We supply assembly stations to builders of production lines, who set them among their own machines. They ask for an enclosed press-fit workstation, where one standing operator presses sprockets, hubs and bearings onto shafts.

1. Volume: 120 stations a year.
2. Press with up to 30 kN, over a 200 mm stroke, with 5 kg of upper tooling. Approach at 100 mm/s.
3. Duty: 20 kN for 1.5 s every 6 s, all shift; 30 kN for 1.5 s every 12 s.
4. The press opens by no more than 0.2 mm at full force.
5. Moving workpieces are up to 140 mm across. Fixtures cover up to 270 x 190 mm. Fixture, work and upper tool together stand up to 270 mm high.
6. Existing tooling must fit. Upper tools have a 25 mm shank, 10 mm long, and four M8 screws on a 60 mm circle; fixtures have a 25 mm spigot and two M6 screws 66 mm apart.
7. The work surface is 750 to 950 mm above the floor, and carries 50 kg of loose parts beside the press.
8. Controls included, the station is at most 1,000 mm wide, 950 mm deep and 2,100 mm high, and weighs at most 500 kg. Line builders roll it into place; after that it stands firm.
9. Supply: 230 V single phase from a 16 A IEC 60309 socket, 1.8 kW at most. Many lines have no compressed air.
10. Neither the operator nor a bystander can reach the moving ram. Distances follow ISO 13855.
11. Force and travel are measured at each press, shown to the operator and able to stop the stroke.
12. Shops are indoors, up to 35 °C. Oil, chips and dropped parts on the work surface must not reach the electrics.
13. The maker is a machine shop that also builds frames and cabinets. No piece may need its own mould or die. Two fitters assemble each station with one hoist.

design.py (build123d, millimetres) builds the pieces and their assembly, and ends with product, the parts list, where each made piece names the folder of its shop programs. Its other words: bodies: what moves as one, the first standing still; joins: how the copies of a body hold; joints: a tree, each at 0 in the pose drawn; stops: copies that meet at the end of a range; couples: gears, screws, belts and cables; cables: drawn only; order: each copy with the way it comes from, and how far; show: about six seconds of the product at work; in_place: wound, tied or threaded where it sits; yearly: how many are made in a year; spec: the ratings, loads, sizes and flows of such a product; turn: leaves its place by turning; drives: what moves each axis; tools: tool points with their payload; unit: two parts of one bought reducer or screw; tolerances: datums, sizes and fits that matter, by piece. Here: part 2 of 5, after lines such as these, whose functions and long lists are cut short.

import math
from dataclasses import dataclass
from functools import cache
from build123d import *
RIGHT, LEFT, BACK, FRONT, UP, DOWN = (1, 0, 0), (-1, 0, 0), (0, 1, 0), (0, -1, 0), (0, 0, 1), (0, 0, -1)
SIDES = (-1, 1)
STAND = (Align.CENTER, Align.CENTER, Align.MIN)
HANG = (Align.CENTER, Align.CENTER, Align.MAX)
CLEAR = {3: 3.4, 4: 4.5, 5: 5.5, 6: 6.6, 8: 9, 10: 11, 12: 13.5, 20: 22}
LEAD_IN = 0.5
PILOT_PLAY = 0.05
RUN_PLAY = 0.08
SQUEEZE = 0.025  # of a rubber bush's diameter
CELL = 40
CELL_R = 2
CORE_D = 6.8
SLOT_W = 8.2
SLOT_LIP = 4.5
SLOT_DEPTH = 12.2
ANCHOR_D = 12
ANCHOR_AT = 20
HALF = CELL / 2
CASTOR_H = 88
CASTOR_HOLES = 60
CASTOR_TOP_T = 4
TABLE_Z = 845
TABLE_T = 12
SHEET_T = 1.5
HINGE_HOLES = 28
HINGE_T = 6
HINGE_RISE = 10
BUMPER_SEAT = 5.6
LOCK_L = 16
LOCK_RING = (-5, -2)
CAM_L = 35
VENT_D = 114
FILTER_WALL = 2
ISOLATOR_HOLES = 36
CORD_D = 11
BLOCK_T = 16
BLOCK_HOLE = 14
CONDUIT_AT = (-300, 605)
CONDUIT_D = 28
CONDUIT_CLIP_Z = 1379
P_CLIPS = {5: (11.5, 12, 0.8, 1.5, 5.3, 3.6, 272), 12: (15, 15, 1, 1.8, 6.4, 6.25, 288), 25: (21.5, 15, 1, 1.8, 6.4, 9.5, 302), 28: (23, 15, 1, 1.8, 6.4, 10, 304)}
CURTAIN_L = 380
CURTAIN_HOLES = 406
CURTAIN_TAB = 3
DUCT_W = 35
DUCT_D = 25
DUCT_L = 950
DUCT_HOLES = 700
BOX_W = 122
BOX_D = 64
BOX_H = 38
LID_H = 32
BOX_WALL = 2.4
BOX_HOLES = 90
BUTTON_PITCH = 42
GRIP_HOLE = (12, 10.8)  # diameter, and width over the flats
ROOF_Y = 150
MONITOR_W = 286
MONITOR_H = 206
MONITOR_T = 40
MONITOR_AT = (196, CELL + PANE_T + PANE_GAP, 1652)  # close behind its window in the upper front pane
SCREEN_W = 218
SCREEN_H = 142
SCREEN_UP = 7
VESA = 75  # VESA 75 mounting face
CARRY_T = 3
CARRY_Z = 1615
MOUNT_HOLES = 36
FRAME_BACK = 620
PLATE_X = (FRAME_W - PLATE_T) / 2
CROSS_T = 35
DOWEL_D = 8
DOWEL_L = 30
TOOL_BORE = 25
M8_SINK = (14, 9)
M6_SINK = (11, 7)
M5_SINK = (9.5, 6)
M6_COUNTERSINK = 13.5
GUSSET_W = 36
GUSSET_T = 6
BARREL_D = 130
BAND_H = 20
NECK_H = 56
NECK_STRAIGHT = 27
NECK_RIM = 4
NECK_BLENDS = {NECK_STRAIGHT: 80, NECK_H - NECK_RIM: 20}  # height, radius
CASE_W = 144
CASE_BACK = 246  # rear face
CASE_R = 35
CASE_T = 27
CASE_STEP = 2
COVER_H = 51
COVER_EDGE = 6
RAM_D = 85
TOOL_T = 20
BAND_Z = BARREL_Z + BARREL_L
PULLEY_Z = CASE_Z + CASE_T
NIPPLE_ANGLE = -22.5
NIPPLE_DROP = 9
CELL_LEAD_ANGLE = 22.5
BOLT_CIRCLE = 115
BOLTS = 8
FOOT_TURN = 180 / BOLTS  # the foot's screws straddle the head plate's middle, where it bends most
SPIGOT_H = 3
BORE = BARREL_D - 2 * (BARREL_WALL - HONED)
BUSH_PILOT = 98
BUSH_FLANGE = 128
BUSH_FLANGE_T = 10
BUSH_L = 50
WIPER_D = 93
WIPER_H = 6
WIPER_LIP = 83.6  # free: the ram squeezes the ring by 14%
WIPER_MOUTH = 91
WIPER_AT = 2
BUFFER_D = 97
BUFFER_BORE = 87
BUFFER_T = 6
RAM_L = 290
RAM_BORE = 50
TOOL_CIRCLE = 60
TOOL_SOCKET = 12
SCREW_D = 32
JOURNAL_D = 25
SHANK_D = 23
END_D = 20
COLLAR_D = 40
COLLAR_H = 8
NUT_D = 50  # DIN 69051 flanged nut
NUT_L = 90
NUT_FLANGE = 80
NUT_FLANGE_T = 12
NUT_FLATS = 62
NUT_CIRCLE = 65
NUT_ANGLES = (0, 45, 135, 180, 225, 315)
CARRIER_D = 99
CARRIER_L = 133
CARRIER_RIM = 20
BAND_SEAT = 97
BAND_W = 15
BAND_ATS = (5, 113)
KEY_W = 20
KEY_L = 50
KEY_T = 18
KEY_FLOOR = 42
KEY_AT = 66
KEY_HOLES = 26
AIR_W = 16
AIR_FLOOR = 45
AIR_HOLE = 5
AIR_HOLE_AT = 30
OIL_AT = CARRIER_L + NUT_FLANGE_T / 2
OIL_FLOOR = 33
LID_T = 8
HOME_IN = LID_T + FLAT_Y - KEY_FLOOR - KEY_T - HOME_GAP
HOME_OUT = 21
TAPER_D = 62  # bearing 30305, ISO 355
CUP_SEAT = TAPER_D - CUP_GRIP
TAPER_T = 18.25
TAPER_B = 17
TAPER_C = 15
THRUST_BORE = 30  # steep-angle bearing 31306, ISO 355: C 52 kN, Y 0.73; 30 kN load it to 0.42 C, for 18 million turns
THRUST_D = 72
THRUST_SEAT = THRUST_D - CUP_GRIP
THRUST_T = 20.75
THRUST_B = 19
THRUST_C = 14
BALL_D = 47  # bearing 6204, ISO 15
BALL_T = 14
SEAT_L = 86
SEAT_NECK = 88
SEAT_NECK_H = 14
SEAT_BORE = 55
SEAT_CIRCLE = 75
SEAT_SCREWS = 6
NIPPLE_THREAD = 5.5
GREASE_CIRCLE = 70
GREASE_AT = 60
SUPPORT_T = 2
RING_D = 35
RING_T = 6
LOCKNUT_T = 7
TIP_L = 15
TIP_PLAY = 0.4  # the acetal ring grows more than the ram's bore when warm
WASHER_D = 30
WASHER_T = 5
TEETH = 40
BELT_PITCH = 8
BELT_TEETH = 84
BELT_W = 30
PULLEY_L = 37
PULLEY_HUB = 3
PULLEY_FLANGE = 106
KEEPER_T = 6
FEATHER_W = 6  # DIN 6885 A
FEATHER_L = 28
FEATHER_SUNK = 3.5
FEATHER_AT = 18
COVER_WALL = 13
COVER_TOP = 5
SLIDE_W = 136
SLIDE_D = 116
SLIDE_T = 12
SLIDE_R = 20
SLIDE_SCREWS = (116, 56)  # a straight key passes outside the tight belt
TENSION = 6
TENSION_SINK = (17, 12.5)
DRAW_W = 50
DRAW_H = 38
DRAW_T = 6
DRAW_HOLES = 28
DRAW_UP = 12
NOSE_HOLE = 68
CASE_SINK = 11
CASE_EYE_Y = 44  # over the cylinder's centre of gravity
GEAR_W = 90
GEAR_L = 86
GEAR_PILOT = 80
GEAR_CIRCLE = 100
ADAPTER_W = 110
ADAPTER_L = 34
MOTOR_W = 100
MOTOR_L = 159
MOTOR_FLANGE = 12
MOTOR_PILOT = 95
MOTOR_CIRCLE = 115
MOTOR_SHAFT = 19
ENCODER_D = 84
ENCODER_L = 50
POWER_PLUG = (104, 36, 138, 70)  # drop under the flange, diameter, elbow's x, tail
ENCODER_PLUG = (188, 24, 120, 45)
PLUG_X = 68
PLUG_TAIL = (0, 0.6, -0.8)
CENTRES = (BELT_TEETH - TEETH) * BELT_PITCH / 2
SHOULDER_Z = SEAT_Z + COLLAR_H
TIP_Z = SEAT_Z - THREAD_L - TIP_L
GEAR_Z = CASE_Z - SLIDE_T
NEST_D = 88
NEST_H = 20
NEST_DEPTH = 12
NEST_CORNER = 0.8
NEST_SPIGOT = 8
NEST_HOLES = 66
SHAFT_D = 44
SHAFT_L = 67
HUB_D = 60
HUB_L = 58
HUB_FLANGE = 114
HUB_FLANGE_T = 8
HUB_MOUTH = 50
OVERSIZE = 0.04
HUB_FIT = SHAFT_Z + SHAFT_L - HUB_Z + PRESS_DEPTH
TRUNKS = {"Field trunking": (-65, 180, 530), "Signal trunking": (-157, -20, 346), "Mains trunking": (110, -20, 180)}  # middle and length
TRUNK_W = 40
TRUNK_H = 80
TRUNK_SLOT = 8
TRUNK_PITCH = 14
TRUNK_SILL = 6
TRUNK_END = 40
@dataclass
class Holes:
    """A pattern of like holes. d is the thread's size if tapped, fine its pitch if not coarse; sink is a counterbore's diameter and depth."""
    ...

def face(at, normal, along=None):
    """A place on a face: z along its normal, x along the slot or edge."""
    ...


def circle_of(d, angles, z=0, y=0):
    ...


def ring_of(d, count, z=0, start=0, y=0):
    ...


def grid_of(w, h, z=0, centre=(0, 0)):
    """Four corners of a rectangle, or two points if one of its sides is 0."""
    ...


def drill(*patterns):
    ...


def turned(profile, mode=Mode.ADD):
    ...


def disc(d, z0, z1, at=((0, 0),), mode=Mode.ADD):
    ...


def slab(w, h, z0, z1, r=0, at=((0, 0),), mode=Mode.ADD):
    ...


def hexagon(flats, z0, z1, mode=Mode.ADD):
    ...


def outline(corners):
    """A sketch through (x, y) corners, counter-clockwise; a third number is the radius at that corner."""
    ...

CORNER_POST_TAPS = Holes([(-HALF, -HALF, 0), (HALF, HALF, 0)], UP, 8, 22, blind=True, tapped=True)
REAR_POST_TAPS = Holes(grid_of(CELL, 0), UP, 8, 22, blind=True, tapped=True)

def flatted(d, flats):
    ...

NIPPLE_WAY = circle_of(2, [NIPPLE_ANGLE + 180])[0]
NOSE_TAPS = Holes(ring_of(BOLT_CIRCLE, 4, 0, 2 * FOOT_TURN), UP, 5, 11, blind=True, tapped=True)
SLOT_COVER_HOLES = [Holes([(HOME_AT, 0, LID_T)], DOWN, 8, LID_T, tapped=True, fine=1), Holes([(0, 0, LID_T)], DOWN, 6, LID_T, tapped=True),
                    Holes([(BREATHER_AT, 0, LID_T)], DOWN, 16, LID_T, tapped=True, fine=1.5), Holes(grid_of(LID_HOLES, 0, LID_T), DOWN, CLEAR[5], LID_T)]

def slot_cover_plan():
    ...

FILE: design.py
def make_slot_cover():
    with BuildPart() as cover:
        extrude(slot_cover_plan(), LID_T)
        drill(*SLOT_COVER_HOLES)
    return cover.part


# Screwed to the barrel, the bush closes the cylinder. Its pilot goes through the head plate, so that the wiper is changed from below.
FLANGE_AT = CROSS_T - BUSH_FLANGE_T
NOSE_BUSH = [(WIPER_MOUTH, 0, LEAD_IN), (BUSH_PILOT - PILOT_PLAY, 0, 1), (BUSH_PILOT - PILOT_PLAY, FLANGE_AT), (BUSH_FLANGE, FLANGE_AT, LEAD_IN), (BUSH_FLANGE, CROSS_T, LEAD_IN),
             (BORE - PILOT_PLAY, CROSS_T), (BORE - PILOT_PLAY, BUSH_L, LEAD_IN), (RAM_D, BUSH_L, LEAD_IN), (RAM_D, WIPER_AT + WIPER_H), (WIPER_MOUTH, WIPER_AT + WIPER_H)]
NOSE_HOLES = Holes(ring_of(BOLT_CIRCLE, BOLTS, FLANGE_AT, FOOT_TURN), UP, CLEAR[8], BUSH_FLANGE_T)
NOSE_SCREWS = Holes([(x, y, FLANGE_AT) for x, y, _ in NOSE_TAPS.at], UP, CLEAR[5], BUSH_FLANGE_T, sink=M5_SINK)


def make_nose_bush():
    with BuildPart() as bush:
        turned(NOSE_BUSH)
        disc(WIPER_D, WIPER_AT, WIPER_AT + WIPER_H, mode=Mode.SUBTRACT)  # the wiper snaps into this groove
        drill(NOSE_HOLES, NOSE_SCREWS)
    return bush.part


def buffer_plan():
    with BuildSketch() as plan:
        Circle(BUFFER_D / 2)
        Circle(BUFFER_BORE / 2, mode=Mode.SUBTRACT)
    return plan.sketch


def make_buffer():
    with BuildPart() as ring:
        extrude(buffer_plan(), BUFFER_T)
    return ring.part


RAM = [(RAM_BORE, 0, LEAD_IN), (RAM_D - RUN_PLAY, 0, LEAD_IN), (RAM_D - RUN_PLAY, RAM_L, LEAD_IN), (RAM_BORE, RAM_L, LEAD_IN)]
RAM_TAPS = [Holes(ring_of(NUT_CIRCLE, 4), UP, 8, 17, blind=True, tapped=True),
            Holes(circle_of(NUT_CIRCLE, NUT_ANGLES, RAM_L), DOWN, 8, 18, blind=True, tapped=True)]


def make_ram():
    with BuildPart() as ram:
        turned(RAM)
        drill(*RAM_TAPS)
    return ram.part


TOOL_PLATE = [(TOOL_BORE, 0, LEAD_IN), (RAM_D - RUN_PLAY, 0, 1), (RAM_D - RUN_PLAY, TOOL_T, LEAD_IN), (RAM_BORE - PILOT_PLAY, TOOL_T),
              (RAM_BORE - PILOT_PLAY, TOOL_T + SPIGOT_H, LEAD_IN), (0, TOOL_T + SPIGOT_H), (0, TOOL_SOCKET), (TOOL_BORE, TOOL_SOCKET)]
TOOL_SCREWS = Holes(ring_of(NUT_CIRCLE, 4), UP, CLEAR[8], TOOL_T, sink=M8_SINK)
TOOL_TAPS = Holes(ring_of(TOOL_CIRCLE, 4, 0, 45), UP, 8, 12, blind=True, tapped=True)  # tool face: 25 H7 socket and four M8


def make_tool_plate():
    with BuildPart() as plate:
        turned(TOOL_PLATE)
        drill(TOOL_SCREWS, TOOL_TAPS)
    return plate.part


CARRIER_TOP = CARRIER_L + CARRIER_RIM
NUT_END = CARRIER_L + NUT_FLANGE_T - NUT_L
NUT_CARRIER = [(RAM_D, -SPIGOT_H, LEAD_IN), (CARRIER_D, -SPIGOT_H, 1), (CARRIER_D, CARRIER_TOP, 1), (NUT_FLANGE + 2, CARRIER_TOP, LEAD_IN),
               (NUT_FLANGE + 2, CARRIER_L), (NUT_D, CARRIER_L, LEAD_IN), (NUT_D, NUT_END), (NUT_D + 2, NUT_END - 1), (NUT_D + 2, 0), (RAM_D, 0)]
CARRIER_HOLES = Holes(circle_of(NUT_CIRCLE, NUT_ANGLES, CARRIER_L), DOWN, CLEAR[8], CARRIER_L)
KEY_TAPS = Holes([(0, KEY_FLOOR, KEY_AT + s * KEY_HOLES / 2) for s in SIDES], FRONT, 6, 11, blind=True, tapped=True)
CARRIER_VENT = Holes([(0, AIR_FLOOR, AIR_HOLE_AT)], FRONT, AIR_HOLE, AIR_FLOOR - NUT_D / 2)
# Floor, middle, length and width of the air way under the guide bands, the key's pocket, and the notch at the nut's nipple
CARRIER_SLOTS = {"Air way": (AIR_FLOOR, CARRIER_TOP / 2, CARRIER_TOP + 2 * AIR_W, AIR_W), "Pocket of the key": (KEY_FLOOR, KEY_AT, KEY_L, KEY_W),
                 "Notch at the nipple": (OIL_FLOOR, CARRIER_TOP, 2 * (CARRIER_TOP - OIL_AT) + AIR_W, AIR_W)}


def make_nut_carrier():
    with BuildPart() as carrier:
        turned(NUT_CARRIER)
        with BuildSketch(*[Plane.XY.offset(z) for z in BAND_ATS]):  # grooves of the guide bands
            Circle(BORE / 2)
            Circle(BAND_SEAT / 2, mode=Mode.SUBTRACT)
        extrude(amount=BAND_W, mode=Mode.SUBTRACT)
        for floor, middle, length, width in CARRIER_SLOTS.values():
            with BuildSketch(Plane(origin=(0, floor, middle), x_dir=UP, z_dir=BACK)):
                SlotOverall(length, width)
            extrude(amount=KEY_T, mode=Mode.SUBTRACT)
        drill(CARRIER_HOLES, KEY_TAPS, CARRIER_VENT)
    return carrier.part


KEY_SCREWS = Holes(grid_of(KEY_HOLES, 0, KEY_T), DOWN, CLEAR[6], KEY_T, sink=M6_SINK)


def make_guide_key():
    with BuildPart() as key:
        with BuildSketch():
            SlotOverall(KEY_L - RUN_PLAY, KEY_W - RUN_PLAY)
        extrude(amount=KEY_T)
        drill(KEY_SCREWS)
    return key.part


BEARING_SEAT = [(THRUST_SEAT, 0, LEAD_IN), (BUFFER_D, 0, LEAD_IN), (BUFFER_D, SEAT_L - SEAT_NECK_H, LEAD_IN), (SEAT_NECK, SEAT_L - SEAT_NECK_H), (SEAT_NECK, SEAT_L, LEAD_IN),
                (CUP_SEAT, SEAT_L, LEAD_IN), (CUP_SEAT, SEAT_L - TAPER_T), (SEAT_BORE, SEAT_L - TAPER_T), (SEAT_BORE, COLLAR_H + THRUST_T), (THRUST_SEAT, COLLAR_H + THRUST_T)]
SEAT_TAPS = Holes(ring_of(SEAT_CIRCLE, SEAT_SCREWS, SEAT_L), DOWN, 6, 13, blind=True, tapped=True)
# Grease goes in at the nipple, down past the upper cup, and out between the bearings. The load cell and a set screw close the drillings.
NIPPLE_TAP = Holes(circle_of(SEAT_NECK, [NIPPLE_ANGLE], SEAT_L - NIPPLE_DROP), NIPPLE_WAY, 6, 7, blind=True, tapped=True)
PLUG_TAP = Holes(circle_of(BUFFER_D, [NIPPLE_ANGLE], GREASE_AT), NIPPLE_WAY, 5, 7, blind=True, tapped=True)
GREASE_WAY = [NIPPLE_TAP, PLUG_TAP, Holes(PLUG_TAP.at, NIPPLE_WAY, 4, (BUFFER_D - SEAT_BORE) / 2 + 1),
              Holes(circle_of(GREASE_CIRCLE, [NIPPLE_ANGLE], SEAT_L), DOWN, 3.5, SEAT_L - GREASE_AT, blind=True)]


def make_bearing_seat():
    with BuildPart() as seat:
        turned(BEARING_SEAT)
        drill(SEAT_TAPS, *GREASE_WAY)
    return seat.part


def sleeve(bore, d, length, edge=LEAD_IN):
    return [(bore, 0, edge), (d, 0, edge), (d, length, edge), (bore, length, edge)]


ADJUSTING_RING = sleeve(JOURNAL_D + 0.1, RING_D, RING_T)
TIP_RING = sleeve(END_D + 0.1, RAM_BORE - TIP_PLAY, TIP_L)
TIP_VENTS = Holes(ring_of(38, 4, TIP_L), DOWN, AIR_HOLE, TIP_L)
KEEPER_HOLE = Holes([(0, 0, KEEPER_T)], DOWN, CLEAR[6], KEEPER_T, countersink=M6_COUNTERSINK)
SHAFT_WASHER = [(CLEAR[6], 0), (WASHER_D, 0, LEAD_IN), (WASHER_D, WASHER_T, LEAD_IN), (M6_COUNTERSINK, WASHER_T), (CLEAR[6], WASHER_T - (M6_COUNTERSINK - CLEAR[6]) / 2)]


def make_adjusting_ring():
    with BuildPart() as ring:
        turned(ADJUSTING_RING)
    return ring.part


def make_tip_ring():
    with BuildPart() as ring:
        turned(TIP_RING)
        drill(TIP_VENTS)
    return ring.part


def make_shaft_washer():
    with BuildPart() as washer:
        turned(SHAFT_WASHER)
    return washer.part


def make_belt_keeper():  # clamps a pulley on its shaft and is its upper flange
    with BuildPart() as keeper:
        disc(PULLEY_FLANGE, 0, KEEPER_T)
        drill(KEEPER_HOLE)
    return keeper.part


NECK = [(BORE, 0, LEAD_IN), (BARREL_D, 0, LEAD_IN), (BARREL_D, NECK_STRAIGHT), (CASE_W, NECK_H - NECK_RIM), (CASE_W, NECK_H, LEAD_IN), (BORE, NECK_H, LEAD_IN)]
NECK_HOLES = Holes(ring_of(BOLT_CIRCLE, BOLTS, NECK_H), DOWN, CLEAR[8], NECK_H)


def make_neck():
    with BuildPart() as neck:
        turned(NECK)
        for z, r in NECK_BLENDS.items():
            fillet(neck.edges().filter_by(GeomType.CIRCLE).filter_by_position(Axis.Z, z - 0.1, z + 0.1), r)
        drill(NECK_HOLES)
    return neck.part


def case_plan(inset=0):
    """Round about the screw, square with round corners behind the gearbox."""
    r, back = CASE_W / 2 - inset, CASE_BACK - inset
    with BuildSketch() as plan:
        with BuildLine():
            FilletPolyline((r, 0), (r, back), (-r, back), (-r, 0), radius=CASE_R - inset)
            ThreePointArc((-r, 0), (0, -r), (r, 0))
        make_face()
    return plan.sketch


def cover_screws(z):
    span = CASE_W - COVER_WALL
    return circle_of(span, (247.5, 292.5), z) + grid_of(span, 0, z, (0, CENTRES / 2)) + grid_of(60, 0, z, (0, CASE_BACK - COVER_WALL / 2))


CASE_BOLTS = Holes(ring_of(BOLT_CIRCLE, BOLTS, CASE_T), DOWN, CLEAR[8], CASE_T, sink=(M8_SINK[0], CASE_SINK))
CASE_TAPS = Holes(cover_screws(CASE_T - CASE_STEP), DOWN, 5, 13, blind=True, tapped=True)
COVER_HOLES = Holes(cover_screws(COVER_H), DOWN, CLEAR[5], COVER_H, sink=M5_SINK)
TENSION_SLOTS = grid_of(*SLIDE_SCREWS, 0, (0, CENTRES))
DRAW_TAPS = Holes(grid_of(DRAW_HOLES, 0, DRAW_UP, (0, CASE_BACK)), FRONT, 6, 12, blind=True, tapped=True)
CASE_EYE_TAPS = [Holes([(s * CASE_W / 2, CASE_EYE_Y, DRAW_UP)], (-s, 0, 0), 8, 16, blind=True, tapped=True) for s in SIDES]  # for swivel lifting eyes
CASE_PILOT = COVER_WALL + 0.15
SHAFT_HOLE = 42
BALL_SEAT = BALL_T + 1


def make_belt_case():
    with BuildPart() as case:
        extrude(case_plan(), CASE_T - CASE_STEP)
        extrude(case_plan(CASE_PILOT), CASE_T)  # pilot of the cover
        disc(BORE - PILOT_PLAY, -SPIGOT_H, 0)
        chamfer(case.edges().sort_by(Axis.Z)[0], LEAD_IN)
        disc(SHAFT_HOLE, -SPIGOT_H, CASE_T, mode=Mode.SUBTRACT)
        drill(Holes([(0, 0, CASE_T)], DOWN, BALL_D, BALL_SEAT, countersink=BALL_D + 2 * LEAD_IN))  # the bearing floats
        disc(NOSE_HOLE, 0, CASE_T, [(0, CENTRES)], Mode.SUBTRACT)
        for w, depth in ((CLEAR[8], CASE_T), TENSION_SINK):  # slots of the drive seat's screws
            with BuildSketch(Plane.XY.offset(CASE_T)):
                with Locations(*TENSION_SLOTS):
                    SlotCenterToCenter(TENSION, w, rotation=90)
            extrude(amount=-depth, mode=Mode.SUBTRACT)
        drill(CASE_BOLTS, CASE_TAPS, DRAW_TAPS, *CASE_EYE_TAPS)
    return case.part


def make_belt_cover():
    with BuildPart() as cover:
        extrude(case_plan(), COVER_H)
        fillet(cover.edges().group_by(Axis.Z)[-1], COVER_EDGE)
        extrude(case_plan(COVER_WALL), COVER_H - COVER_TOP, mode=Mode.SUBTRACT)
        chamfer(cover.edges().group_by(Axis.Z)[0], LEAD_IN)
        drill(COVER_HOLES)
    return cover.part


GEAR_SCREWS = Holes(ring_of(GEAR_CIRCLE, 4, SLIDE_T, 45), DOWN, CLEAR[6], SLIDE_T, sink=M6_SINK)
SLIDE_TAPS = Holes(grid_of(*SLIDE_SCREWS, SLIDE_T), DOWN, 8, SLIDE_T, tapped=True)
SLIDE_DRAW_TAP = Holes([(0, SLIDE_D / 2, SLIDE_T / 2)], FRONT, 6, (SLIDE_D - GEAR_PILOT) / 2 + 1, tapped=True)
DRAW_FIXINGS = grid_of(DRAW_HOLES, 0, DRAW_T, (0, DRAW_UP))
DRAW_SCREW = (0, -SLIDE_T / 2, DRAW_T)


def make_drive_seat():
    with BuildPart() as seat:
        slab(SLIDE_W, SLIDE_D, 0, SLIDE_T, SLIDE_R)
        drill(Holes([(0, 0, SLIDE_T)], DOWN, GEAR_PILOT, SLIDE_T), GEAR_SCREWS, SLIDE_TAPS, SLIDE_DRAW_TAP)
    return seat.part


def draw_plate_plan():
    with BuildSketch() as plan:
        with Locations((0, (DRAW_UP + DRAW_SCREW[1]) / 2)):
            RectangleRounded(DRAW_W, DRAW_H, 6)
        with Locations(*[p[:2] for p in (*DRAW_FIXINGS, DRAW_SCREW)]):
            Circle(CLEAR[6] / 2, mode=Mode.SUBTRACT)
    return plan.sketch


def make_draw_plate():  # its screw draws the drive seat back and tightens the belt
    with BuildPart() as plate:
        extrude(draw_plate_plan(), DRAW_T)
    return plate.part


# ---------------------------------------------------------------- fixture and sample

def nest_profile(stock=0):
    """stock: left on the spigot, its shoulder and the seat for grinding."""
    spigot, seat, floor = TOOL_BORE - PILOT_PLAY + 2 * stock, SHAFT_D - 2 * stock, NEST_H - NEST_DEPTH
    return [(0, -NEST_SPIGOT), (spigot, -NEST_SPIGOT, 1 + stock), (spigot, -stock, NEST_CORNER - 2 * stock), (NEST_D, -stock, LEAD_IN + stock), (NEST_D, NEST_H, 1),
            (seat, NEST_H, 1 + stock), (seat, floor, NEST_CORNER - stock), (0, floor)]


NEST_SCREWS = Holes(grid_of(NEST_HOLES, 0, NEST_H), DOWN, CLEAR[6], NEST_H, sink=M6_SINK)
SAMPLE_SHAFT = [(0, 0), (SHAFT_D - RUN_PLAY, 0, 1), (SHAFT_D - RUN_PLAY, SHAFT_L - HUB_FIT - 2), (SHAFT_D + OVERSIZE, SHAFT_L - HUB_FIT), (SHAFT_D + OVERSIZE, SHAFT_L, 1), (0, SHAFT_L)]
SAMPLE_HUB = [(SHAFT_D, 0, 1), (HUB_FLANGE, 0, LEAD_IN), (HUB_FLANGE, HUB_FLANGE_T, LEAD_IN), (HUB_D, HUB_FLANGE_T, 1.5), (HUB_D, HUB_L, 1), (HUB_MOUTH, HUB_L, LEAD_IN),
              (HUB_MOUTH, HUB_FIT + 6), (SHAFT_D - 10, HUB_FIT + 6), (SHAFT_D - 10, HUB_FIT), (SHAFT_D, HUB_FIT)]  # inner shoulder


def make_nest():
    with BuildPart() as nest:
        turned(nest_profile())
        drill(NEST_SCREWS)
    return nest.part


def make_sample_shaft():
    with BuildPart() as shaft:
        turned(SAMPLE_SHAFT)
    return shaft.part


def make_sample_hub():
    with BuildPart() as hub:
        turned(SAMPLE_HUB)
    return hub.part


# ---------------------------------------------------------------- bought: fasteners and frame fittings

@cache
def cap_screw(d, length):  # ISO 4762
    head, key = {5: (8.5, 4), 6: (10, 5), 8: (13, 6), 10: (16, 8), 12: (18, 10), 20: (30, 17)}[d]
    with BuildPart() as screw:
        turned([(0, -length), (d, -length, 0.6), (d, 0), (head, 0), (head, d, d / 10), (0, d)])
        hexagon(key, 0.45 * d, d, Mode.SUBTRACT)
    return screw.part


@cache
def button_screw(d, length):  # ISO 7380
    head, high, key = 1.9 * d if d < 6 else 10.5, 0.55 * d, {3: 2, 4: 2.5, 5: 3, 6: 4}[d]
    with BuildPart() as screw:
        disc(head, 0, high)
        fillet(screw.edges().sort_by(Axis.Z)[-1], 0.8 * high)
        disc(d, -length, 0)
        hexagon(key, 0.4 * high, high, Mode.SUBTRACT)
    return screw.part


@cache
def sunk_screw(d, length):  # ISO 10642
    with BuildPart() as screw:
        turned([(0, -length), (d, -length, 0.6), (d, -0.62 * d), (2.24 * d, 0), (0, 0)])
        hexagon({6: 4, 8: 5}[d], -0.44 * d, 0, Mode.SUBTRACT)
    return screw.part


def hex_nut(d, flats, high):
    with BuildPart() as nut:
        hexagon(flats, 0, high)
        disc(d, 0, high, mode=Mode.SUBTRACT)
    return nut.part


def insert_nut(d, flats, high):  # ISO 10511
    with BuildPart() as nut:
        hexagon(flats, 0, high - 1.8)
        turned([(0, 0), (0.94 * flats, 0), (0.94 * flats, high, 0.6), (0, high)])
        disc(d, 0, high, mode=Mode.SUBTRACT)
    return nut.part


def make_dowel():  # ISO 2338
    with BuildPart() as pin:
        turned([(0, 0), (DOWEL_D, 0, 1), (DOWEL_D, DOWEL_L, 1), (0, DOWEL_L)])
    return pin.part


def hammer_head(z, neck):
    """Drops into a slot that runs along x, and locks with a quarter turn under the lips at z."""
    def rounded(length):
        return outline([(-3.9, -length / 2, 3.5), (3.9, -length / 2), (3.9, length / 2, 3.5), (-3.9, length / 2)])

    with BuildSketch(Plane.YZ) as side:
        Polygon((-9.5, z), (-9.5, z - 2.5), (-7, z - 5), (7, z - 5), (9.5, z - 2.5), (9.5, z), align=None)
    extrude(side.sketch, 3.9, both=True)
    extrude(rounded(19), -SLOT_DEPTH, mode=Mode.INTERSECT)
    extrude(Pos(0, 0, z) * rounded(7.8), neck)


def slot_nut(d):
    with BuildPart() as nut:
        hammer_head(0, 2.2)
        disc(d, -5, 2.2, mode=Mode.SUBTRACT)
    return nut.part


def make_pane_clip():
    with BuildPart() as block:
        hammer_head(-SLOT_LIP, SLOT_LIP)
        slab(22, BLOCK_T, 0, BLOCK_HOLE + 8, 2)
        drill(Holes([(0, BLOCK_T / 2, BLOCK_HOLE)], FRONT, 5, BLOCK_T))
    return block.part


def clip_legs(d):
    return 2 * P_CLIPS[d][2] + 0.2


def clip_eye(d):
    """The bundle's middle, from a seat whose origin is the screw and whose x runs along the bundle."""
    reach, _, band, liner = P_CLIPS[d][:4]
    return 0, reach, d / 2 + band + liner


def on_clips(d, seats):
    return [seat * Pos(0, P_CLIPS[d][0]) * Rot(0, 0, -90) for seat in seats]


def clip_band(d):
    reach, width, band, _, hole = P_CLIPS[d][:5]
    eye, end, upper = clip_eye(d)[2], reach + width / 2, clip_legs(d) - band / 2
    loop, bend = eye - band / 2, 1.5 + band / 2
    fall = math.degrees(math.asin((eye - upper - bend) / (loop + bend)))
    knee = (loop + bend) * math.cos(math.radians(fall))
    with BuildPart() as clip:
        with BuildLine(Plane.XZ) as path:
            Line((end, band / 2), (0, band / 2))
            CenterArc((0, eye), loop, -90, -270 - fall)
            CenterArc((knee, upper + bend), bend, 180 - fall, 90 + fall)
            Line((knee, upper), (end, upper))
        with BuildSketch(Plane(origin=(end, 0, band / 2), x_dir=BACK, z_dir=LEFT)):
            Rectangle(width, band)
        sweep(path=path.line)
        disc(hole, 0, 5, [(reach, 0)], Mode.SUBTRACT)
        fillet(clip.edges().filter_by(Axis.Z).group_by(Axis.X)[-1], 0.4 * width)
    return clip.part


def clip_liner(d):
    _, width, band, liner, _, straight, arc = P_CLIPS[d]
    with BuildPart() as rubber:
        with BuildSketch(Plane.YZ) as channel:
            with Locations((0, (band + liner - 0.8) / 2)):
                Rectangle(width + 2.4, band + liner + 0.8)
            with Locations((0, band / 2)):
                Rectangle(width + 0.1, band + 0.1, mode=Mode.SUBTRACT)
            with Locations((0, -0.5)):
                Rectangle(width - 4, 1.2, mode=Mode.SUBTRACT)
        extrude(amount=straight)
        revolve(channel.sketch, Axis((0, 0, clip_eye(d)[2]), BACK), arc)
        split(bisect_by=Plane.XY)
    return rubber.part


def make_anchor():
    """Lies in the rail's core, with its head under the lips of the next profile."""
    with BuildPart() as anchor:
        disc(CORE_D - 0.2, -ANCHOR_AT - 10, SLOT_LIP)
        slab(7.8, 18, SLOT_LIP, SLOT_LIP + 3.5)
        slab(7.8, SLOT_W - 0.1, 0.5, SLOT_LIP)
    return anchor.part


def make_anchor_bush():
    """The cross bush, whose cone-point screw draws the anchor tight."""
    with BuildPart() as bush:
        disc(ANCHOR_D - PILOT_PLAY, -8, HALF - 1)
        hexagon(4, HALF - 5, HALF, Mode.SUBTRACT)
        Cylinder(CORE_D / 2 - 0.1, ANCHOR_D, rotation=(0, 90, 0), mode=Mode.SUBTRACT)
    return bush.part


def make_gusset():
    with BuildPart() as gusset:
        with BuildSketch(Plane.XZ):
            Polygon((0, 0), (CELL, 0), (CELL, GUSSET_T), (GUSSET_T, CELL), (0, CELL), align=None)
        extrude(amount=GUSSET_W / 2, both=True)
        slab(CELL, GUSSET_W - GUSSET_T, GUSSET_T, CELL, at=[(GUSSET_T + HALF, 0)], mode=Mode.SUBTRACT)
        drill(Holes([(HALF, 0, 0)], UP, CLEAR[6], GUSSET_T), Holes([(0, 0, HALF)], RIGHT, CLEAR[6], GUSSET_T))
    return gusset.part


def end_cap(corners, pegs):
    with BuildPart() as cap:
        extrude(outline(corners), 2)
        disc(CORE_D - 1.2, -10, 0, pegs)
        with Locations(*pegs), Locations(*[(0, 0, z) for z in (-2, -5, -8)]):  # barbs
            Cone(CORE_D / 2 - 0.6, CORE_D / 2 + 0.05, 2, align=HANG)
    return cap.part


def make_corner_cap():
    return end_cap([(-CELL, -CELL, CELL_R), (CELL, -CELL, CELL), (CELL, CELL, CELL_R), (0, CELL, CELL_R), (0, 0), (-CELL, 0, CELL_R)], CORNER_POST_TAPS.at)


def make_rear_cap():
    return end_cap([(-CELL, -HALF, CELL_R), (CELL, -HALF, CELL_R), (CELL, HALF, CELL_R), (-CELL, HALF, CELL_R)], REAR_POST_TAPS.at)


def make_upright_cap():  # covers the sawn end under the monitor
    return end_cap([(-HALF, -HALF, CELL_R), (HALF, -HALF, CELL_R), (HALF, HALF, CELL_R), (-HALF, HALF, CELL_R)], [(0, 0, 0)])


WHEEL_AT = (52, 26)
WHEEL_D = 50
WHEEL_W = 24
AXLE_D = 8


def make_castor_body():
    with BuildPart() as body:
        turned([(58, 12), (74, 12, 3), (74, 28), (72, 28), (72, 38), (68, 72, 3), (50, 76), (50, CASTOR_H - CASTOR_TOP_T), (0, CASTOR_H - CASTOR_TOP_T), (0, 68), (54, 68), (58, 38)])
        with BuildSketch(Plane.XZ):  # windows at the adjuster
            with Locations((-4, 52)):
                RectangleRounded(56, 30, 6)
        extrude(amount=40, both=True, mode=Mode.SUBTRACT)
        with BuildSketch(Plane.XZ):  # fork
            add(outline([(26, 14), (64, 14, 11), (64, 50, 14), (26, 76)]))
        extrude(amount=WHEEL_W / 2 + 7, both=True)
        with Locations(face((WHEEL_AT[0], 0, WHEEL_AT[1]), BACK)):
            Cylinder(WHEEL_D / 2 + 3, WHEEL_W + 1, mode=Mode.SUBTRACT)
            Cylinder(AXLE_D / 2, WHEEL_W + 14, mode=Mode.SUBTRACT)
        slab(76, 76, CASTOR_H - CASTOR_TOP_T, CASTOR_H, 8)
        disc(CLEAR[6], CASTOR_H - CASTOR_TOP_T, CASTOR_H, grid_of(CASTOR_HOLES, CASTOR_HOLES), Mode.SUBTRACT)
    return body.part


def make_castor_adjuster():
    with BuildPart() as wheel:
        disc(48, 40, 64)
        disc(6, 40, 64, ring_of(49, 12), Mode.SUBTRACT)
        disc(12, 20, 68)
    return wheel.part


def make_castor_pad():
    with BuildPart() as pad:
        turned([(0, 0), (48, 0, 2), (48, 20, 6), (0, 20)])
    return pad.part


def make_castor_wheel():
    with BuildPart() as wheel:
        with Locations(face((WHEEL_AT[0], 0, WHEEL_AT[1]), BACK)):
            Cylinder(WHEEL_D / 2, WHEEL_W)
            fillet(wheel.edges().filter_by(GeomType.CIRCLE), 3)
            Cylinder(AXLE_D / 2, WHEEL_W + 16)
    return wheel.part


def hinge_leaf(side, knuckles):
    with BuildPart() as leaf:
        slab(22, 48, 0, HINGE_T, 3, [(side * 19, 0)])
        for y, length in knuckles:
            slab(10, length, 0, HINGE_T + 2, at=[(side * 7, y)])
            with Locations(face((0, y, HINGE_RISE), BACK)):
                Cylinder(7, length)
        disc(CLEAR[6], 0, HINGE_T, grid_of(0, HINGE_HOLES, 0, (side * HALF, 0)), Mode.SUBTRACT)
        with Locations(face((0, 0, HINGE_RISE), BACK)):
            Cylinder(3, 48) if side < 0 else Cylinder(3.05, 48, mode=Mode.SUBTRACT)
    return leaf.part


def make_hinge_post_leaf():
    return hinge_leaf(-1, [(-18, 12), (18, 12)])


def make_hinge_door_leaf():
    return hinge_leaf(1, [(0, 23.8)])


BUMPER_WASHER = (6.4, 14.6, 1)


def make_door_bumper():
    hole, washer, washer_t = BUMPER_WASHER
    with BuildPart() as bumper:
        Cone(16, 19, 2 * HINGE_RISE, align=HANG)
        fillet(bumper.edges().group_by(Axis.Z)[0], 1.9)
        disc(hole, -BUMPER_SEAT, 0, mode=Mode.SUBTRACT)
        disc(13, -2 * HINGE_RISE, -BUMPER_SEAT, mode=Mode.SUBTRACT)
        disc(washer, -BUMPER_SEAT, washer_t - BUMPER_SEAT, mode=Mode.SUBTRACT)
    return bumper.part


def make_bumper_washer():  # moulded into the bumper
    hole, d, t = BUMPER_WASHER
    with BuildPart() as washer:
        disc(d, -BUMPER_SEAT, t - BUMPER_SEAT)
        disc(hole, -BUMPER_SEAT, 0, mode=Mode.SUBTRACT)
    return washer.part


def make_lock_barrel():
    with BuildPart() as barrel:
        extrude(flatted(19, 16), -LOCK_L)
        turned([(0, 0), (23, 0), (23, 2.5, 1), (0, 2.5)])
        disc(13.1, -LOCK_L, 2.5, mode=Mode.SUBTRACT)
    return barrel.part


def make_lock_ring():
    with BuildPart() as nut:
        hexagon(22, *LOCK_RING)
        disc(19.1, *LOCK_RING, mode=Mode.SUBTRACT)
    return nut.part


def make_lock_plug():  # its cam locks behind the lip of the post's slot
    root = -LOCK_L - 0.2
    with BuildPart() as plug:
        disc(13, root, 2.5)
        slab(2.3, 7.8, 2 - LOCK_L, 2.5, mode=Mode.SUBTRACT)
        with BuildSketch(Plane.XY.offset(root)):
            Circle(8)
            add(outline([(0, -8), (CAM_L, -8, 3), (CAM_L, 8, 3), (0, 8)]))
        extrude(amount=-2)
        hexagon(8, root - 5.5, root)
    return plug.part


def make_lock_key():
    with BuildPart() as key:
        with BuildSketch(Plane.YZ), Locations((0, 16.5)):
            Ellipse(11, 12)
            Rectangle(7.5, 14 + LOCK_L, align=(Align.CENTER, Align.MAX))
        extrude(amount=1, both=True)
    return key.part


# ---------------------------------------------------------------- bought: drive

def pulley_end(z):
    """A keyed shaft end that rises from z, with a tapped centre."""
    top = z + PULLEY_L - LEAD_IN
    turned([(0, z), (END_D, z), (END_D, top, LEAD_IN), (0, top)])
    with BuildSketch(Plane(origin=(END_D / 2 - FEATHER_SUNK, 0, z + FEATHER_AT), x_dir=UP, z_dir=RIGHT)) as keyway:
        SlotOverall(FEATHER_L, FEATHER_W)
    extrude(keyway.sketch, FEATHER_W, mode=Mode.SUBTRACT)
    disc(6, top - 16, top, mode=Mode.SUBTRACT)


SCREW_TOP = PULLEY_Z - SHOULDER_Z
SCREW_TIP = TIP_Z - SHOULDER_Z
LOCKNUT_AT = BAND_Z + RING_T - SHOULDER_Z
OIL_HOLE = Holes([(0, NUT_FLATS / 2, NUT_FLANGE_T / 2)], FRONT, 6, 8)


def make_ball_screw():
    with BuildPart() as screw:
        disc(END_D, SCREW_TIP, SCREW_TOP)
        disc(SCREW_D, SCREW_TIP + TIP_L, -COLLAR_H)
        disc(COLLAR_D, -COLLAR_H, 0)
        turned([(0, 0), (THRUST_BORE, 0), (THRUST_BORE, THRUST_T, 1), (0, THRUST_T)])
        disc(JOURNAL_D, 0, LOCKNUT_AT + LOCKNUT_T + 3)
        disc(SHANK_D, 0, SCREW_TOP - BALL_T - SUPPORT_T)
        pulley_end(SCREW_TOP)
        disc(6, SCREW_TIP, SCREW_TIP + 16, mode=Mode.SUBTRACT)
    return screw.part


def make_ball_nut():
    with BuildPart() as nut:
        disc(NUT_FLANGE, 0, NUT_FLANGE_T)
        slab(NUT_FLANGE, NUT_FLATS, 0, NUT_FLANGE_T, mode=Mode.INTERSECT)
        disc(CLEAR[8], 0, NUT_FLANGE_T, CARRIER_HOLES.at, Mode.SUBTRACT)
        turned([(0, NUT_FLANGE_T - NUT_L), (NUT_D - PILOT_PLAY, NUT_FLANGE_T - NUT_L, 1), (NUT_D - PILOT_PLAY, 0), (0, 0)])
        disc(SCREW_D + 0.1, -NUT_L, NUT_FLANGE_T, mode=Mode.SUBTRACT)
        drill(OIL_HOLE)
    return nut.part


def make_taper_cup():  # its back lies on z = 0
    with BuildPart() as cup:
        turned([(48.8, 0), (TAPER_D, 0, 1), (TAPER_D, TAPER_C), (54.8, TAPER_C)])
    return cup.part


def make_taper_cone():  # with its rollers
    with BuildPart() as cone:
        turned([(JOURNAL_D, TAPER_T - TAPER_B), (36, TAPER_T - TAPER_B), (36, 3.5), (49.1, 2), (53.9, 14), (42, 15.5), (42, TAPER_T), (JOURNAL_D, TAPER_T, 1)])
    return cone.part


def make_thrust_cup():  # its back lies on z = 0
    with BuildPart() as cup:
        turned([(51.8, 0), (THRUST_D, 0, 1), (THRUST_D, THRUST_C), (67.2, THRUST_C)])
    return cup.part


def make_thrust_cone():  # with its rollers
    with BuildPart() as cone:
        turned([(THRUST_BORE, THRUST_T - THRUST_B), (40, THRUST_T - THRUST_B), (40, 5), (53.5, 2), (65.6, 13), (50, 17), (50, THRUST_T), (THRUST_BORE, THRUST_T, 1)])
    return cone.part


def plain_ring(bore, d, length, edge=0.3):
    with BuildPart() as ring:
        turned(sleeve(bore, d, length, edge))
    return ring.part


def make_lock_nut():  # DIN 981 KM5
    with BuildPart() as nut:
        turned([(JOURNAL_D, 0), (38, 0, 1.5), (38, LOCKNUT_T), (JOURNAL_D, LOCKNUT_T)])
        with PolarLocations(19, 4):
            Box(4, 5, LOCKNUT_T, align=STAND, mode=Mode.SUBTRACT)
    return nut.part

def make_guide_band():
    with BuildPart() as band:
        turned(sleeve(BAND_SEAT, BORE - RUN_PLAY, BAND_W))
        slab(10, 2, 0, BAND_W, at=[(BORE / 2, 0)], mode=Mode.SUBTRACT)
    return band.part


def make_wiper():
    with BuildPart() as wiper:
        turned([(WIPER_LIP, 0), (WIPER_D, 0), (WIPER_D, WIPER_H, LEAD_IN), (RAM_D + 2, WIPER_H), (RAM_D + 2, 3), (WIPER_LIP, 1)])
    return wiper.part


CELL_SOCKET = face(circle_of(BARREL_D - 4, [CELL_LEAD_ANGLE], BAND_H / 2)[0], circle_of(2, [CELL_LEAD_ANGLE])[0])


def make_load_cell():
    """Its rim is the bright band; a thin web carries the hub that takes the thrust."""
    pilot, web, groove = BORE - PILOT_PLAY, BORE - 6, 6
    with BuildPart() as cell:
        turned([(56, -2), (CUP_SEAT - PILOT_PLAY, -2, LEAD_IN), (CUP_SEAT - PILOT_PLAY, 0), (SEAT_NECK, 0), (SEAT_NECK, groove), (web, groove), (web, -SPIGOT_H),
                (pilot, -SPIGOT_H, LEAD_IN), (pilot, 0), (BARREL_D, 0, LEAD_IN), (BARREL_D, BAND_H, LEAD_IN), (pilot, BAND_H), (pilot, BAND_H + SPIGOT_H, LEAD_IN),
                (web, BAND_H + SPIGOT_H), (web, BAND_H - groove), (SEAT_NECK, BAND_H - groove), (SEAT_NECK, BAND_H), (56, BAND_H)])
        disc(CLEAR[8], 0, BAND_H, ring_of(BOLT_CIRCLE, BOLTS), Mode.SUBTRACT)
        disc(CLEAR[6], 0, BAND_H, SEAT_TAPS.at, Mode.SUBTRACT)
        with Locations(CELL_SOCKET):
            Cylinder(5, 14, align=STAND)
    return cell.part


PITCH_R = TEETH * BELT_PITCH / (2 * math.pi)
BELT_LAND = 0.7  # HTD 8M
BELT_BACK = 1.55
TOOTH_R = 2.5
TOOTH_SUNK = 0.7


def make_pulley():
    with BuildPart() as pulley:
        with BuildSketch(Plane.XY.offset(PULLEY_HUB)):
            Circle(PITCH_R - BELT_LAND)
            with PolarLocations(PITCH_R - BELT_LAND - TOOTH_SUNK, TEETH, 180 / TEETH):
                Circle(TOOTH_R + 0.15, mode=Mode.SUBTRACT)
        extrude(amount=PULLEY_L - PULLEY_HUB)
        disc(PULLEY_FLANGE, PULLEY_HUB, PULLEY_HUB + 1.5)
        disc(28, 0, PULLEY_HUB)
        disc(END_D, 0, PULLEY_L, mode=Mode.SUBTRACT)
        slab(5.6, FEATHER_W, 0, PULLEY_L, at=[(END_D / 2, 0)], mode=Mode.SUBTRACT)
    return pulley.part


def make_belt():
    root = PITCH_R - BELT_LAND - TOOTH_SUNK
    with BuildPart() as belt:
        with BuildSketch():
            with Locations((0, CENTRES / 2)):
                SlotCenterToCenter(CENTRES, 2 * (PITCH_R + BELT_BACK), rotation=90)
                SlotCenterToCenter(CENTRES, 2 * (PITCH_R - BELT_LAND), rotation=90, mode=Mode.SUBTRACT)
                with GridLocations(2 * root, BELT_PITCH, 2, (BELT_TEETH - TEETH) // 2):
                    Circle(TOOTH_R)
            for y, start in ((0, 180), (CENTRES, 0)):
                with Locations((0, y)), PolarLocations(root, TEETH // 2, start + 180 / TEETH, 180):
                    Circle(TOOTH_R)
        extrude(amount=BELT_W / 2, both=True)
    return belt.part


def make_feather_key():
    with BuildPart() as key:
        with BuildSketch():
            SlotOverall(FEATHER_L, FEATHER_W)
        extrude(amount=FEATHER_W)
    return key.part


GEAR_END = -GEAR_L - ADAPTER_L
SUN_END = -45
CLAMP = face((15, 5, GEAR_END + 16), BACK, RIGHT)


def make_gearbox_case():
    with BuildPart() as case:
        slab(GEAR_W, GEAR_W, -GEAR_L, 0, 8)
        slab(ADAPTER_W, ADAPTER_W, GEAR_END, -GEAR_L, 8)
        chamfer(case.faces().filter_by(Axis.Z).sort_by(Axis.Z)[1].outer_wire().edges(), 4)
        turned([(0, 0), (GEAR_PILOT - PILOT_PLAY, 0), (GEAR_PILOT - PILOT_PLAY, 10, 1), (60, 10), (60, 36, 1), (0, 36)])  # bearing nose
        disc(28.1, GEAR_END, 36, mode=Mode.SUBTRACT)
        disc(44.1, GEAR_END, GEAR_END + 46, mode=Mode.SUBTRACT)
        disc(MOTOR_PILOT, GEAR_END, GEAR_END + 4, mode=Mode.SUBTRACT)
        disc(6, -15, 0, GEAR_SCREWS.at, Mode.SUBTRACT)
        disc(8, GEAR_END, GEAR_END + 18, ring_of(MOTOR_CIRCLE, 4, 0, 45), Mode.SUBTRACT)
        with Locations(CLAMP):  # way in to the clamp screw
            Cylinder(6, ADAPTER_W / 2, align=STAND, mode=Mode.SUBTRACT)
    return case.part


def make_gearbox_output():
    with BuildPart() as shaft:
        disc(28, SUN_END - 20, PULLEY_Z - GEAR_Z)
        disc(16.2, SUN_END - 20, SUN_END + 1, mode=Mode.SUBTRACT)
        pulley_end(PULLEY_Z - GEAR_Z)
    return shaft.part


def make_gearbox_input():  # slit clamping hub and sun shaft
    with BuildPart() as hub:
        disc(44, GEAR_END + 8, GEAR_END + 45.9)
        disc(16, GEAR_END + 45, SUN_END)
        disc(MOTOR_SHAFT, GEAR_END, GEAR_END + 42, mode=Mode.SUBTRACT)
        slab(22, 1.5, GEAR_END, GEAR_END + 26, at=[(14, 0)], mode=Mode.SUBTRACT)
        with Locations(CLAMP):
            Cylinder(4.5, 20, align=STAND, mode=Mode.SUBTRACT)
            Cylinder(CLEAR[5] / 2, 5, align=HANG, mode=Mode.SUBTRACT)
            Cylinder(2.5, 30, align=HANG, mode=Mode.SUBTRACT)
    return hub.part


def make_motor_case():
    with BuildPart() as motor:
        slab(MOTOR_W, MOTOR_W, -MOTOR_L, -MOTOR_FLANGE)
        slab(36, 36, -MOTOR_L, 0, 7, grid_of(MOTOR_W, MOTOR_W), Mode.SUBTRACT)  # flutes that lead to the flange screws
        slab(MOTOR_W, MOTOR_W, -MOTOR_FLANGE, 0, 5)
        disc(CLEAR[8], -MOTOR_FLANGE, 0, ring_of(MOTOR_CIRCLE, 4, 0, 45), Mode.SUBTRACT)
        turned([(0, -MOTOR_L - ENCODER_L), (ENCODER_D, -MOTOR_L - ENCODER_L, 4), (ENCODER_D, 0), (MOTOR_PILOT - PILOT_PLAY, 0),
                (MOTOR_PILOT - PILOT_PLAY, SPIGOT_H, LEAD_IN), (0, SPIGOT_H)])
        disc(MOTOR_SHAFT + 0.1, -MOTOR_L, SPIGOT_H, mode=Mode.SUBTRACT)
        for drop, d, _, _ in (POWER_PLUG, ENCODER_PLUG):  # keyed sockets
            with Locations(face((30, 0, -drop), RIGHT, UP)):
                Box(d + 4, d + 4, PLUG_X - 40, align=STAND)
                Cylinder(d / 2 - 4, PLUG_X - 18, align=STAND)
    return motor.part


def make_motor_shaft():
    with BuildPart() as shaft:
        turned([(0, 0.1 - MOTOR_L), (MOTOR_SHAFT, 0.1 - MOTOR_L), (MOTOR_SHAFT, 40, LEAD_IN), (0, 40)])
    return shaft.part


def elbow_plug(drop, d, elbow_x, tail):
    """In the motor's coordinates."""
    with BuildPart() as plug:
        with Locations(face((elbow_x, 0, -drop), RIGHT)):
            Cylinder(d / 2 - 1, d - 2)
        fillet(plug.edges().sort_by(Axis.X)[-1], d / 3)
        with Locations(face((elbow_x, 0, -drop), PLUG_TAIL)):
            Cylinder(d / 2 - 4, tail - 14, align=STAND)
            with Locations((0, 0, tail - 14)):
                Cone(d / 2 - 3, d / 4, 14, align=STAND)
        with Locations(face((PLUG_X, 0, -drop), RIGHT)):
            Cylinder(d / 2 - 2, elbow_x - PLUG_X, align=STAND)
            with Locations((0, 0, 0), (0, 0, 0.5 * d), (0, 0, d)):  # coupling nut and ribs
                Cylinder(d / 2, 0.4 * d, align=STAND)
            Cylinder(d / 2 - 4, 12, align=STAND, mode=Mode.SUBTRACT)
    return plug.part


def make_home_switch():
    with BuildPart() as switch:
        disc(8, -HOME_IN, HOME_OUT)
        hexagon(13, 0, 4)
    return switch.part


def grease_nipple(neck=0):  # DIN 71412 A
    with BuildPart() as nipple:
        head = [(d, neck + z) for d, z in ((6, 3), (4.9, 4.4), (4.9, 5.8), (6.5, 6.8), (6.5, 7.9), (3.2, 10.5), (0, 10.5))]
        turned([(2.5, -NIPPLE_THREAD), (6, -NIPPLE_THREAD, 0.6), *head, (0, neck + 3), (2.5, neck + 3)])
        with BuildSketch(Plane.XY.offset(neck)):
            RegularPolygon(3.5, 6, major_radius=False, rotation=30)
            Circle(2, mode=Mode.SUBTRACT)
        extrude(amount=3)
    return nipple.part


def make_nipple_seal():
    with BuildPart() as ring:
        Torus(3.75, 0.75)
    return ring.part


def make_grease_plug():  # ISO 4026
    with BuildPart() as screw:
        turned([(0, -5), (5, -5, 0.6), (5, 0), (0, 0)])
        hexagon(2.5, -2, 0, Mode.SUBTRACT)
    return screw.part


def make_breather():
    with BuildPart() as plug:
        turned([(0, -LID_T), (16, -LID_T, 1), (16, 9, 2), (0, 9)])
        hexagon(19, 0, 5)
        disc(11, -LID_T, 6, mode=Mode.SUBTRACT)  # the cap over this bore is porous
    return plug.part


# ---------------------------------------------------------------- bought: controls and electrics

LID_SCREWS = grid_of(BOX_W - 14, BOX_D - 14)
BUTTONS = grid_of(BUTTON_PITCH, 0, BOX_H + LID_H)


def box_half(z0, z1, hollow):
    slab(BOX_W, BOX_D, z0, z1, 4)
    slab(BOX_W - 2 * BOX_WALL, BOX_D - 2 * BOX_WALL, *hollow, 2, mode=Mode.SUBTRACT)
    disc(10, z0, z1, LID_SCREWS)


def make_box_base():
    with BuildPart() as base:
        box_half(0, BOX_H, (BOX_WALL, BOX_H))
        disc(CLEAR[4], 0, BOX_WALL, grid_of(BOX_HOLES, 0), Mode.SUBTRACT)
        extrude(flatted(*GRIP_HOLE), BOX_WALL, mode=Mode.SUBTRACT)
        disc(4, BOX_H - 8, BOX_H, LID_SCREWS, Mode.SUBTRACT)
    return base.part


def make_box_lid():
    with BuildPart() as lid:
        box_half(BOX_H, BOX_H + LID_H, (BOX_H, BOX_H + LID_H - BOX_WALL))
        fillet(lid.edges().group_by(Axis.Z)[-1], 2)
        disc(22.3, BOX_H, BOX_H + LID_H, BUTTONS, Mode.SUBTRACT)  # IEC 60947-5-1 holes
        disc(4, BOX_H - 7, BOX_H, LID_SCREWS)  # captive screws, one with the lid
        disc(6, BOX_H + LID_H - 2, BOX_H + LID_H, LID_SCREWS, Mode.SUBTRACT)
    return lid.part


def make_legend_plate():
    with BuildPart() as plate:
        slab(30, 44, 0, 1.5, 2, [(0, -7)])
        slab(26, 10, 1, 1.5, at=[(0, -22)], mode=Mode.SUBTRACT)
        disc(22.3, 0, 1.5, mode=Mode.SUBTRACT)
    return plate.part


def barrel_22(rim):
    with BuildPart() as barrel:
        turned([(0, -16), (22, -16), (22, 1.5), (29.5, 1.5), (29.5, rim, 2), (22.6, rim), (22.6, 2.5), (0, 2.5)])
    return barrel.part


def make_button_barrel():
    return barrel_22(12.5)


def make_stop_barrel():
    return barrel_22(9)


def make_button_cap():
    with BuildPart() as cap:
        turned([(0, 6.5), (22.5, 6.5), (22.5, 12.5, 0.8), (0, 12.5)])
    return cap.part


def make_stop_head():
    with BuildPart() as head:
        disc(38, 14, 24)
        fillet(head.edges().sort_by(Axis.Z)[-1], 4)
        disc(22.5, 6.5, 14)
    return head.part


def make_contact_block():  # with its fixing collar
    with BuildPart() as block:
        slab(30, 38, -20, -BOX_WALL, 3)
        disc(22, -16, 0, mode=Mode.SUBTRACT)
        slab(9.6, 36, -47, -20, at=grid_of(20, 0))
        disc(6, -47, -44, grid_of(20, 26), Mode.SUBTRACT)
    return block.part


def grip_plan():
    edge, inner = MONITOR_W / 2 - 3, SCREEN_W / 2 + 8
    return outline([(edge, -66), (edge, 66), (inner, 48), (inner, -48)])


SUPPLY_SOCKET, DATA_SOCKET, *SPARE_SOCKETS = [face((x, 18 - MONITOR_H / 2, -26), FRONT, RIGHT) for x in (-45, 15, 79, 87)]
DATA_THREAD = (20, 10)
DATA_PLUG_L = 36
SUPPLY_PLUG_L = 30


def data_socket(place):
    with Locations(place):
        Cylinder(DATA_THREAD[0] / 2, DATA_THREAD[1], align=STAND)


def make_monitor():
    with BuildPart() as monitor:
        slab(MONITOR_W, MONITOR_H, -12, 0, 9)
        chamfer(monitor.edges().group_by(Axis.Z)[-1], 2)
        slab(MONITOR_W - 36, MONITOR_H - 36, -MONITOR_T, -12, 6)
        slab(SCREEN_W, SCREEN_H, -2, 0, at=[(0, SCREEN_UP)], mode=Mode.SUBTRACT)
        slab(13, 6, -9, 0, at=[(-80, -92)], mode=Mode.SUBTRACT)  # USB socket
        with BuildSketch():
            with PolarLocations(0, 2):
                add(grip_plan())
        extrude(amount=-2, mode=Mode.SUBTRACT)
        disc(4, -MONITOR_T, 8 - MONITOR_T, grid_of(VESA, VESA), Mode.SUBTRACT)
        data_socket(DATA_SOCKET)
        with Locations(*SPARE_SOCKETS):
            Cylinder(2.5, 6, align=HANG, mode=Mode.SUBTRACT)
    return monitor.part


def make_data_plug():
    d, deep = DATA_THREAD
    with BuildPart() as plug:
        turned([(d, 0), (26, 0, LEAD_IN), (26, 16, 1), (22, 16), (22, 24), (25, 24, 1), (25, DATA_PLUG_L, 3), (0, DATA_PLUG_L), (0, deep), (d, deep)])
    return plug.part


def make_monitor_plug():
    with BuildPart() as plug:
        slab(18, 12, 0, SUPPLY_PLUG_L, 1)
        drill(Holes([(x, 6, SUPPLY_PLUG_L - 5) for x in (-5, 0, 5)], FRONT, 3.5, 3))
    return plug.part


def make_socket_cap():
    with BuildPart() as cap:
        turned([(0, -5), (5, -5, LEAD_IN), (5, 0), (7, 0), (7, 14), (5, 16), (5, 33, 1), (0, 33)])
    return cap.part


def make_monitor_screen():
    with BuildPart() as glass:
        slab(SCREEN_W, SCREEN_H, -2, -0.5, at=[(0, SCREEN_UP)])
    return glass.part


def make_monitor_grip():
    with BuildPart() as grip:
        extrude(grip_plan(), -2)
    return grip.part


MONITOR = Pos(MONITOR_AT) * Rot(90, 0, 0)
MOUNT = Pos(MONITOR_AT[0], ROOF_Y - HALF - CARRY_T, CARRY_Z) * Rot(90, 0, 0)


def make_monitor_mount():
    with BuildPart() as mount:
        slab(52, 60, 0, 8, 4)
        disc(6, 0, 8, grid_of(MOUNT_HOLES, 0), Mode.SUBTRACT)
        slab(22, 40, 8, 45, 3, [(0, 18)])
        with Locations(MOUNT.inverse() * MONITOR * Pos(0, 0, -MONITOR_T)):
            Box(2 * VESA, 2 * VESA, 20, align=STAND, mode=Mode.SUBTRACT)
            Box(VESA + 20, VESA + 20, 3, align=HANG)
            with GridLocations(VESA, VESA, 2, 2):
                Cylinder(CLEAR[4] / 2, 3, align=HANG, mode=Mode.SUBTRACT)
    return mount.part


def make_light_curtain():
    with BuildPart() as bar:
        slab(CURTAIN_L, 36, CURTAIN_TAB, 32)
        fillet(bar.edges().filter_by(Axis.X), 3)
        slab(CURTAIN_HOLES + 16, 20, 0, CURTAIN_TAB, 3)
        disc(CLEAR[6], 0, CURTAIN_TAB, grid_of(CURTAIN_HOLES, 0), Mode.SUBTRACT)
    return bar.part


def make_isolator_plate():
    with BuildPart() as plate:
        slab(48, 48, 0, 5, 3)
        disc(4, -10, 0, grid_of(ISOLATOR_HOLES, ISOLATOR_HOLES))  # its fixing screws, one with the plate
        disc(8.1, 0, 5, mode=Mode.SUBTRACT)
    return plate.part


def make_isolator_knob():
    with BuildPart() as knob:
        disc(8, -SHEET_T, 5.1)
        disc(29, 5.1, 12)
        slab(10, 28, 12, 30, 3)
    return knob.part


def make_isolator_body():
    with BuildPart() as body:
        slab(43, 43, -31, -SHEET_T, 3)
        disc(4, -11, 0, grid_of(ISOLATOR_HOLES, ISOLATOR_HOLES), Mode.SUBTRACT)
    return body.part


def make_mains_gland():
    with BuildPart() as gland:
        turned([(0, -9), (20, -9), (20, 0), (23, 0), (23, 27, 4), (0, 27)])
        hexagon(25, 0, 6)
        disc(CORD_D, -9, 27, mode=Mode.SUBTRACT)
    return gland.part


PLUG_D = 56
PLUG_L = 122
SHROUD_L = 37


def make_mains_plug():  # IEC 60309, 16 A, 2P + E, 6 h
    with BuildPart() as plug:
        turned([(37.9, 0), (43.5, 0, 1), (43.5, SHROUD_L), (PLUG_D, SHROUD_L, 1), (PLUG_D, 85), (34, 100), (34, PLUG_L, 4), (0, PLUG_L), (0, SHROUD_L), (37.9, SHROUD_L)])
        slab(5, 5, 1, SHROUD_L, 2, [(22.5, 0)])  # key
    return plug.part


def make_plug_contacts():  # the thick pin is the earth
    with BuildPart() as contacts:
        disc(5, 1, SHROUD_L, circle_of(17.5, (120, 240)))
        disc(7, 1, SHROUD_L, circle_of(17.5, [0]))
        fillet(contacts.edges().group_by(Axis.Z)[0], 1.5)
    return contacts.part


def push_in_bush(hole, bore):
    """Its barb catches under the table."""
    body = hole * (1 + SQUEEZE)
    with BuildPart() as bush:
        turned([(bore, -TABLE_T - 3), (hole - 1, -TABLE_T - 3), (hole + 2, -TABLE_T), (body, -TABLE_T), (body, 0), (hole + 7, 0), (hole + 7, 2, 1), (bore, 2)])
    return bush.part


def cord_grip(wall):
    d, flats = GRIP_HOLE
    with BuildPart() as grip:
        turned([(0, -9.6), (d - 1.8, -9.6), (d + 1, -wall - 0.1), (d - 0.2, -wall - 0.1), (d - 0.2, 0), (0, 0)])
        slab(2 * d, flats - 0.2, -9.6, 0, mode=Mode.INTERSECT)
        extrude(flatted(15, 13.2), 6.4)
        disc(6, -9.6, 6.4, mode=Mode.SUBTRACT)
        slab(2 * d, 0.3, -9.6, 0, mode=Mode.SUBTRACT)
    return grip.part


CONDUIT_CLIP = face((PLATE_X, FRAME_BACK, CONDUIT_CLIP_Z), BACK, DOWN)
CONDUIT_END = tuple((CONDUIT_CLIP * Pos(clip_eye(CONDUIT_D))).position)[:2]
CONDUIT_WAY = [(*CONDUIT_AT, TABLE_Z - TABLE_T - 4), (*CONDUIT_AT, 870), (-105, 668, 1255), (*CONDUIT_END, 1298), (*CONDUIT_END, CONDUIT_CLIP_Z + 16)]
CONDUIT_BEND = 85


def conduit_path():
    with BuildLine() as way:
        FilletPolyline(*CONDUIT_WAY, radius=CONDUIT_BEND)
    return way.wire()


def make_conduit():
    with BuildPart() as conduit:
        with BuildSketch(Plane(origin=CONDUIT_WAY[0])):
            Circle(CONDUIT_D / 2)
            Circle(CONDUIT_D / 2 - 1.5, mode=Mode.SUBTRACT)
        sweep(path=conduit_path())
    return conduit.part


def channel(length, w, high):
    slab(length, w, 0, high - SHEET_T)
    slab(length, w - 2 * SHEET_T, SHEET_T, high, mode=Mode.SUBTRACT)


def channel_lid(length, w, high):
    with BuildPart() as lid:
        slab(length, w, high - SHEET_T, high)
        slab(length, 1, high - 4, high, at=grid_of(0, w - 2 * SHEET_T - 1))
    return lid.part


def make_duct():
    with BuildPart() as duct:
        channel(DUCT_L, DUCT_W, DUCT_D)
        disc(CLEAR[6], 0, SHEET_T, grid_of(DUCT_HOLES, 0), Mode.SUBTRACT)
    return duct.part


def make_duct_lid():
    return channel_lid(DUCT_L, DUCT_W, DUCT_D)


def trunk_slots(length):
    count = length // TRUNK_PITCH
    return [TRUNK_PITCH * (k - (count - 1) / 2) for k in range(count)]


def trunking(name):
    length = TRUNKS[name][2]
    with BuildPart() as trunk:
        channel(length, TRUNK_W, TRUNK_H)
        slab(TRUNK_SLOT, TRUNK_W, TRUNK_SILL, TRUNK_H, at=[(x, 0) for x in trunk_slots(length)], mode=Mode.SUBTRACT)
        disc(CLEAR[4], 0, SHEET_T, grid_of(length - 2 * TRUNK_END, 0), Mode.SUBTRACT)
    return trunk.part


def trunking_lid(name):
    return channel_lid(TRUNKS[name][2], TRUNK_W, TRUNK_H)


def grille(z0, z1):
    with BuildSketch(Plane.XY.offset(z0)) as bars:
        Circle(VENT_D / 2)
        with GridLocations(0, 8, 1, 14):
            Rectangle(VENT_D, FILTER_WALL, mode=Mode.SUBTRACT)
    extrude(bars.sketch, z1 - z0, mode=Mode.SUBTRACT)
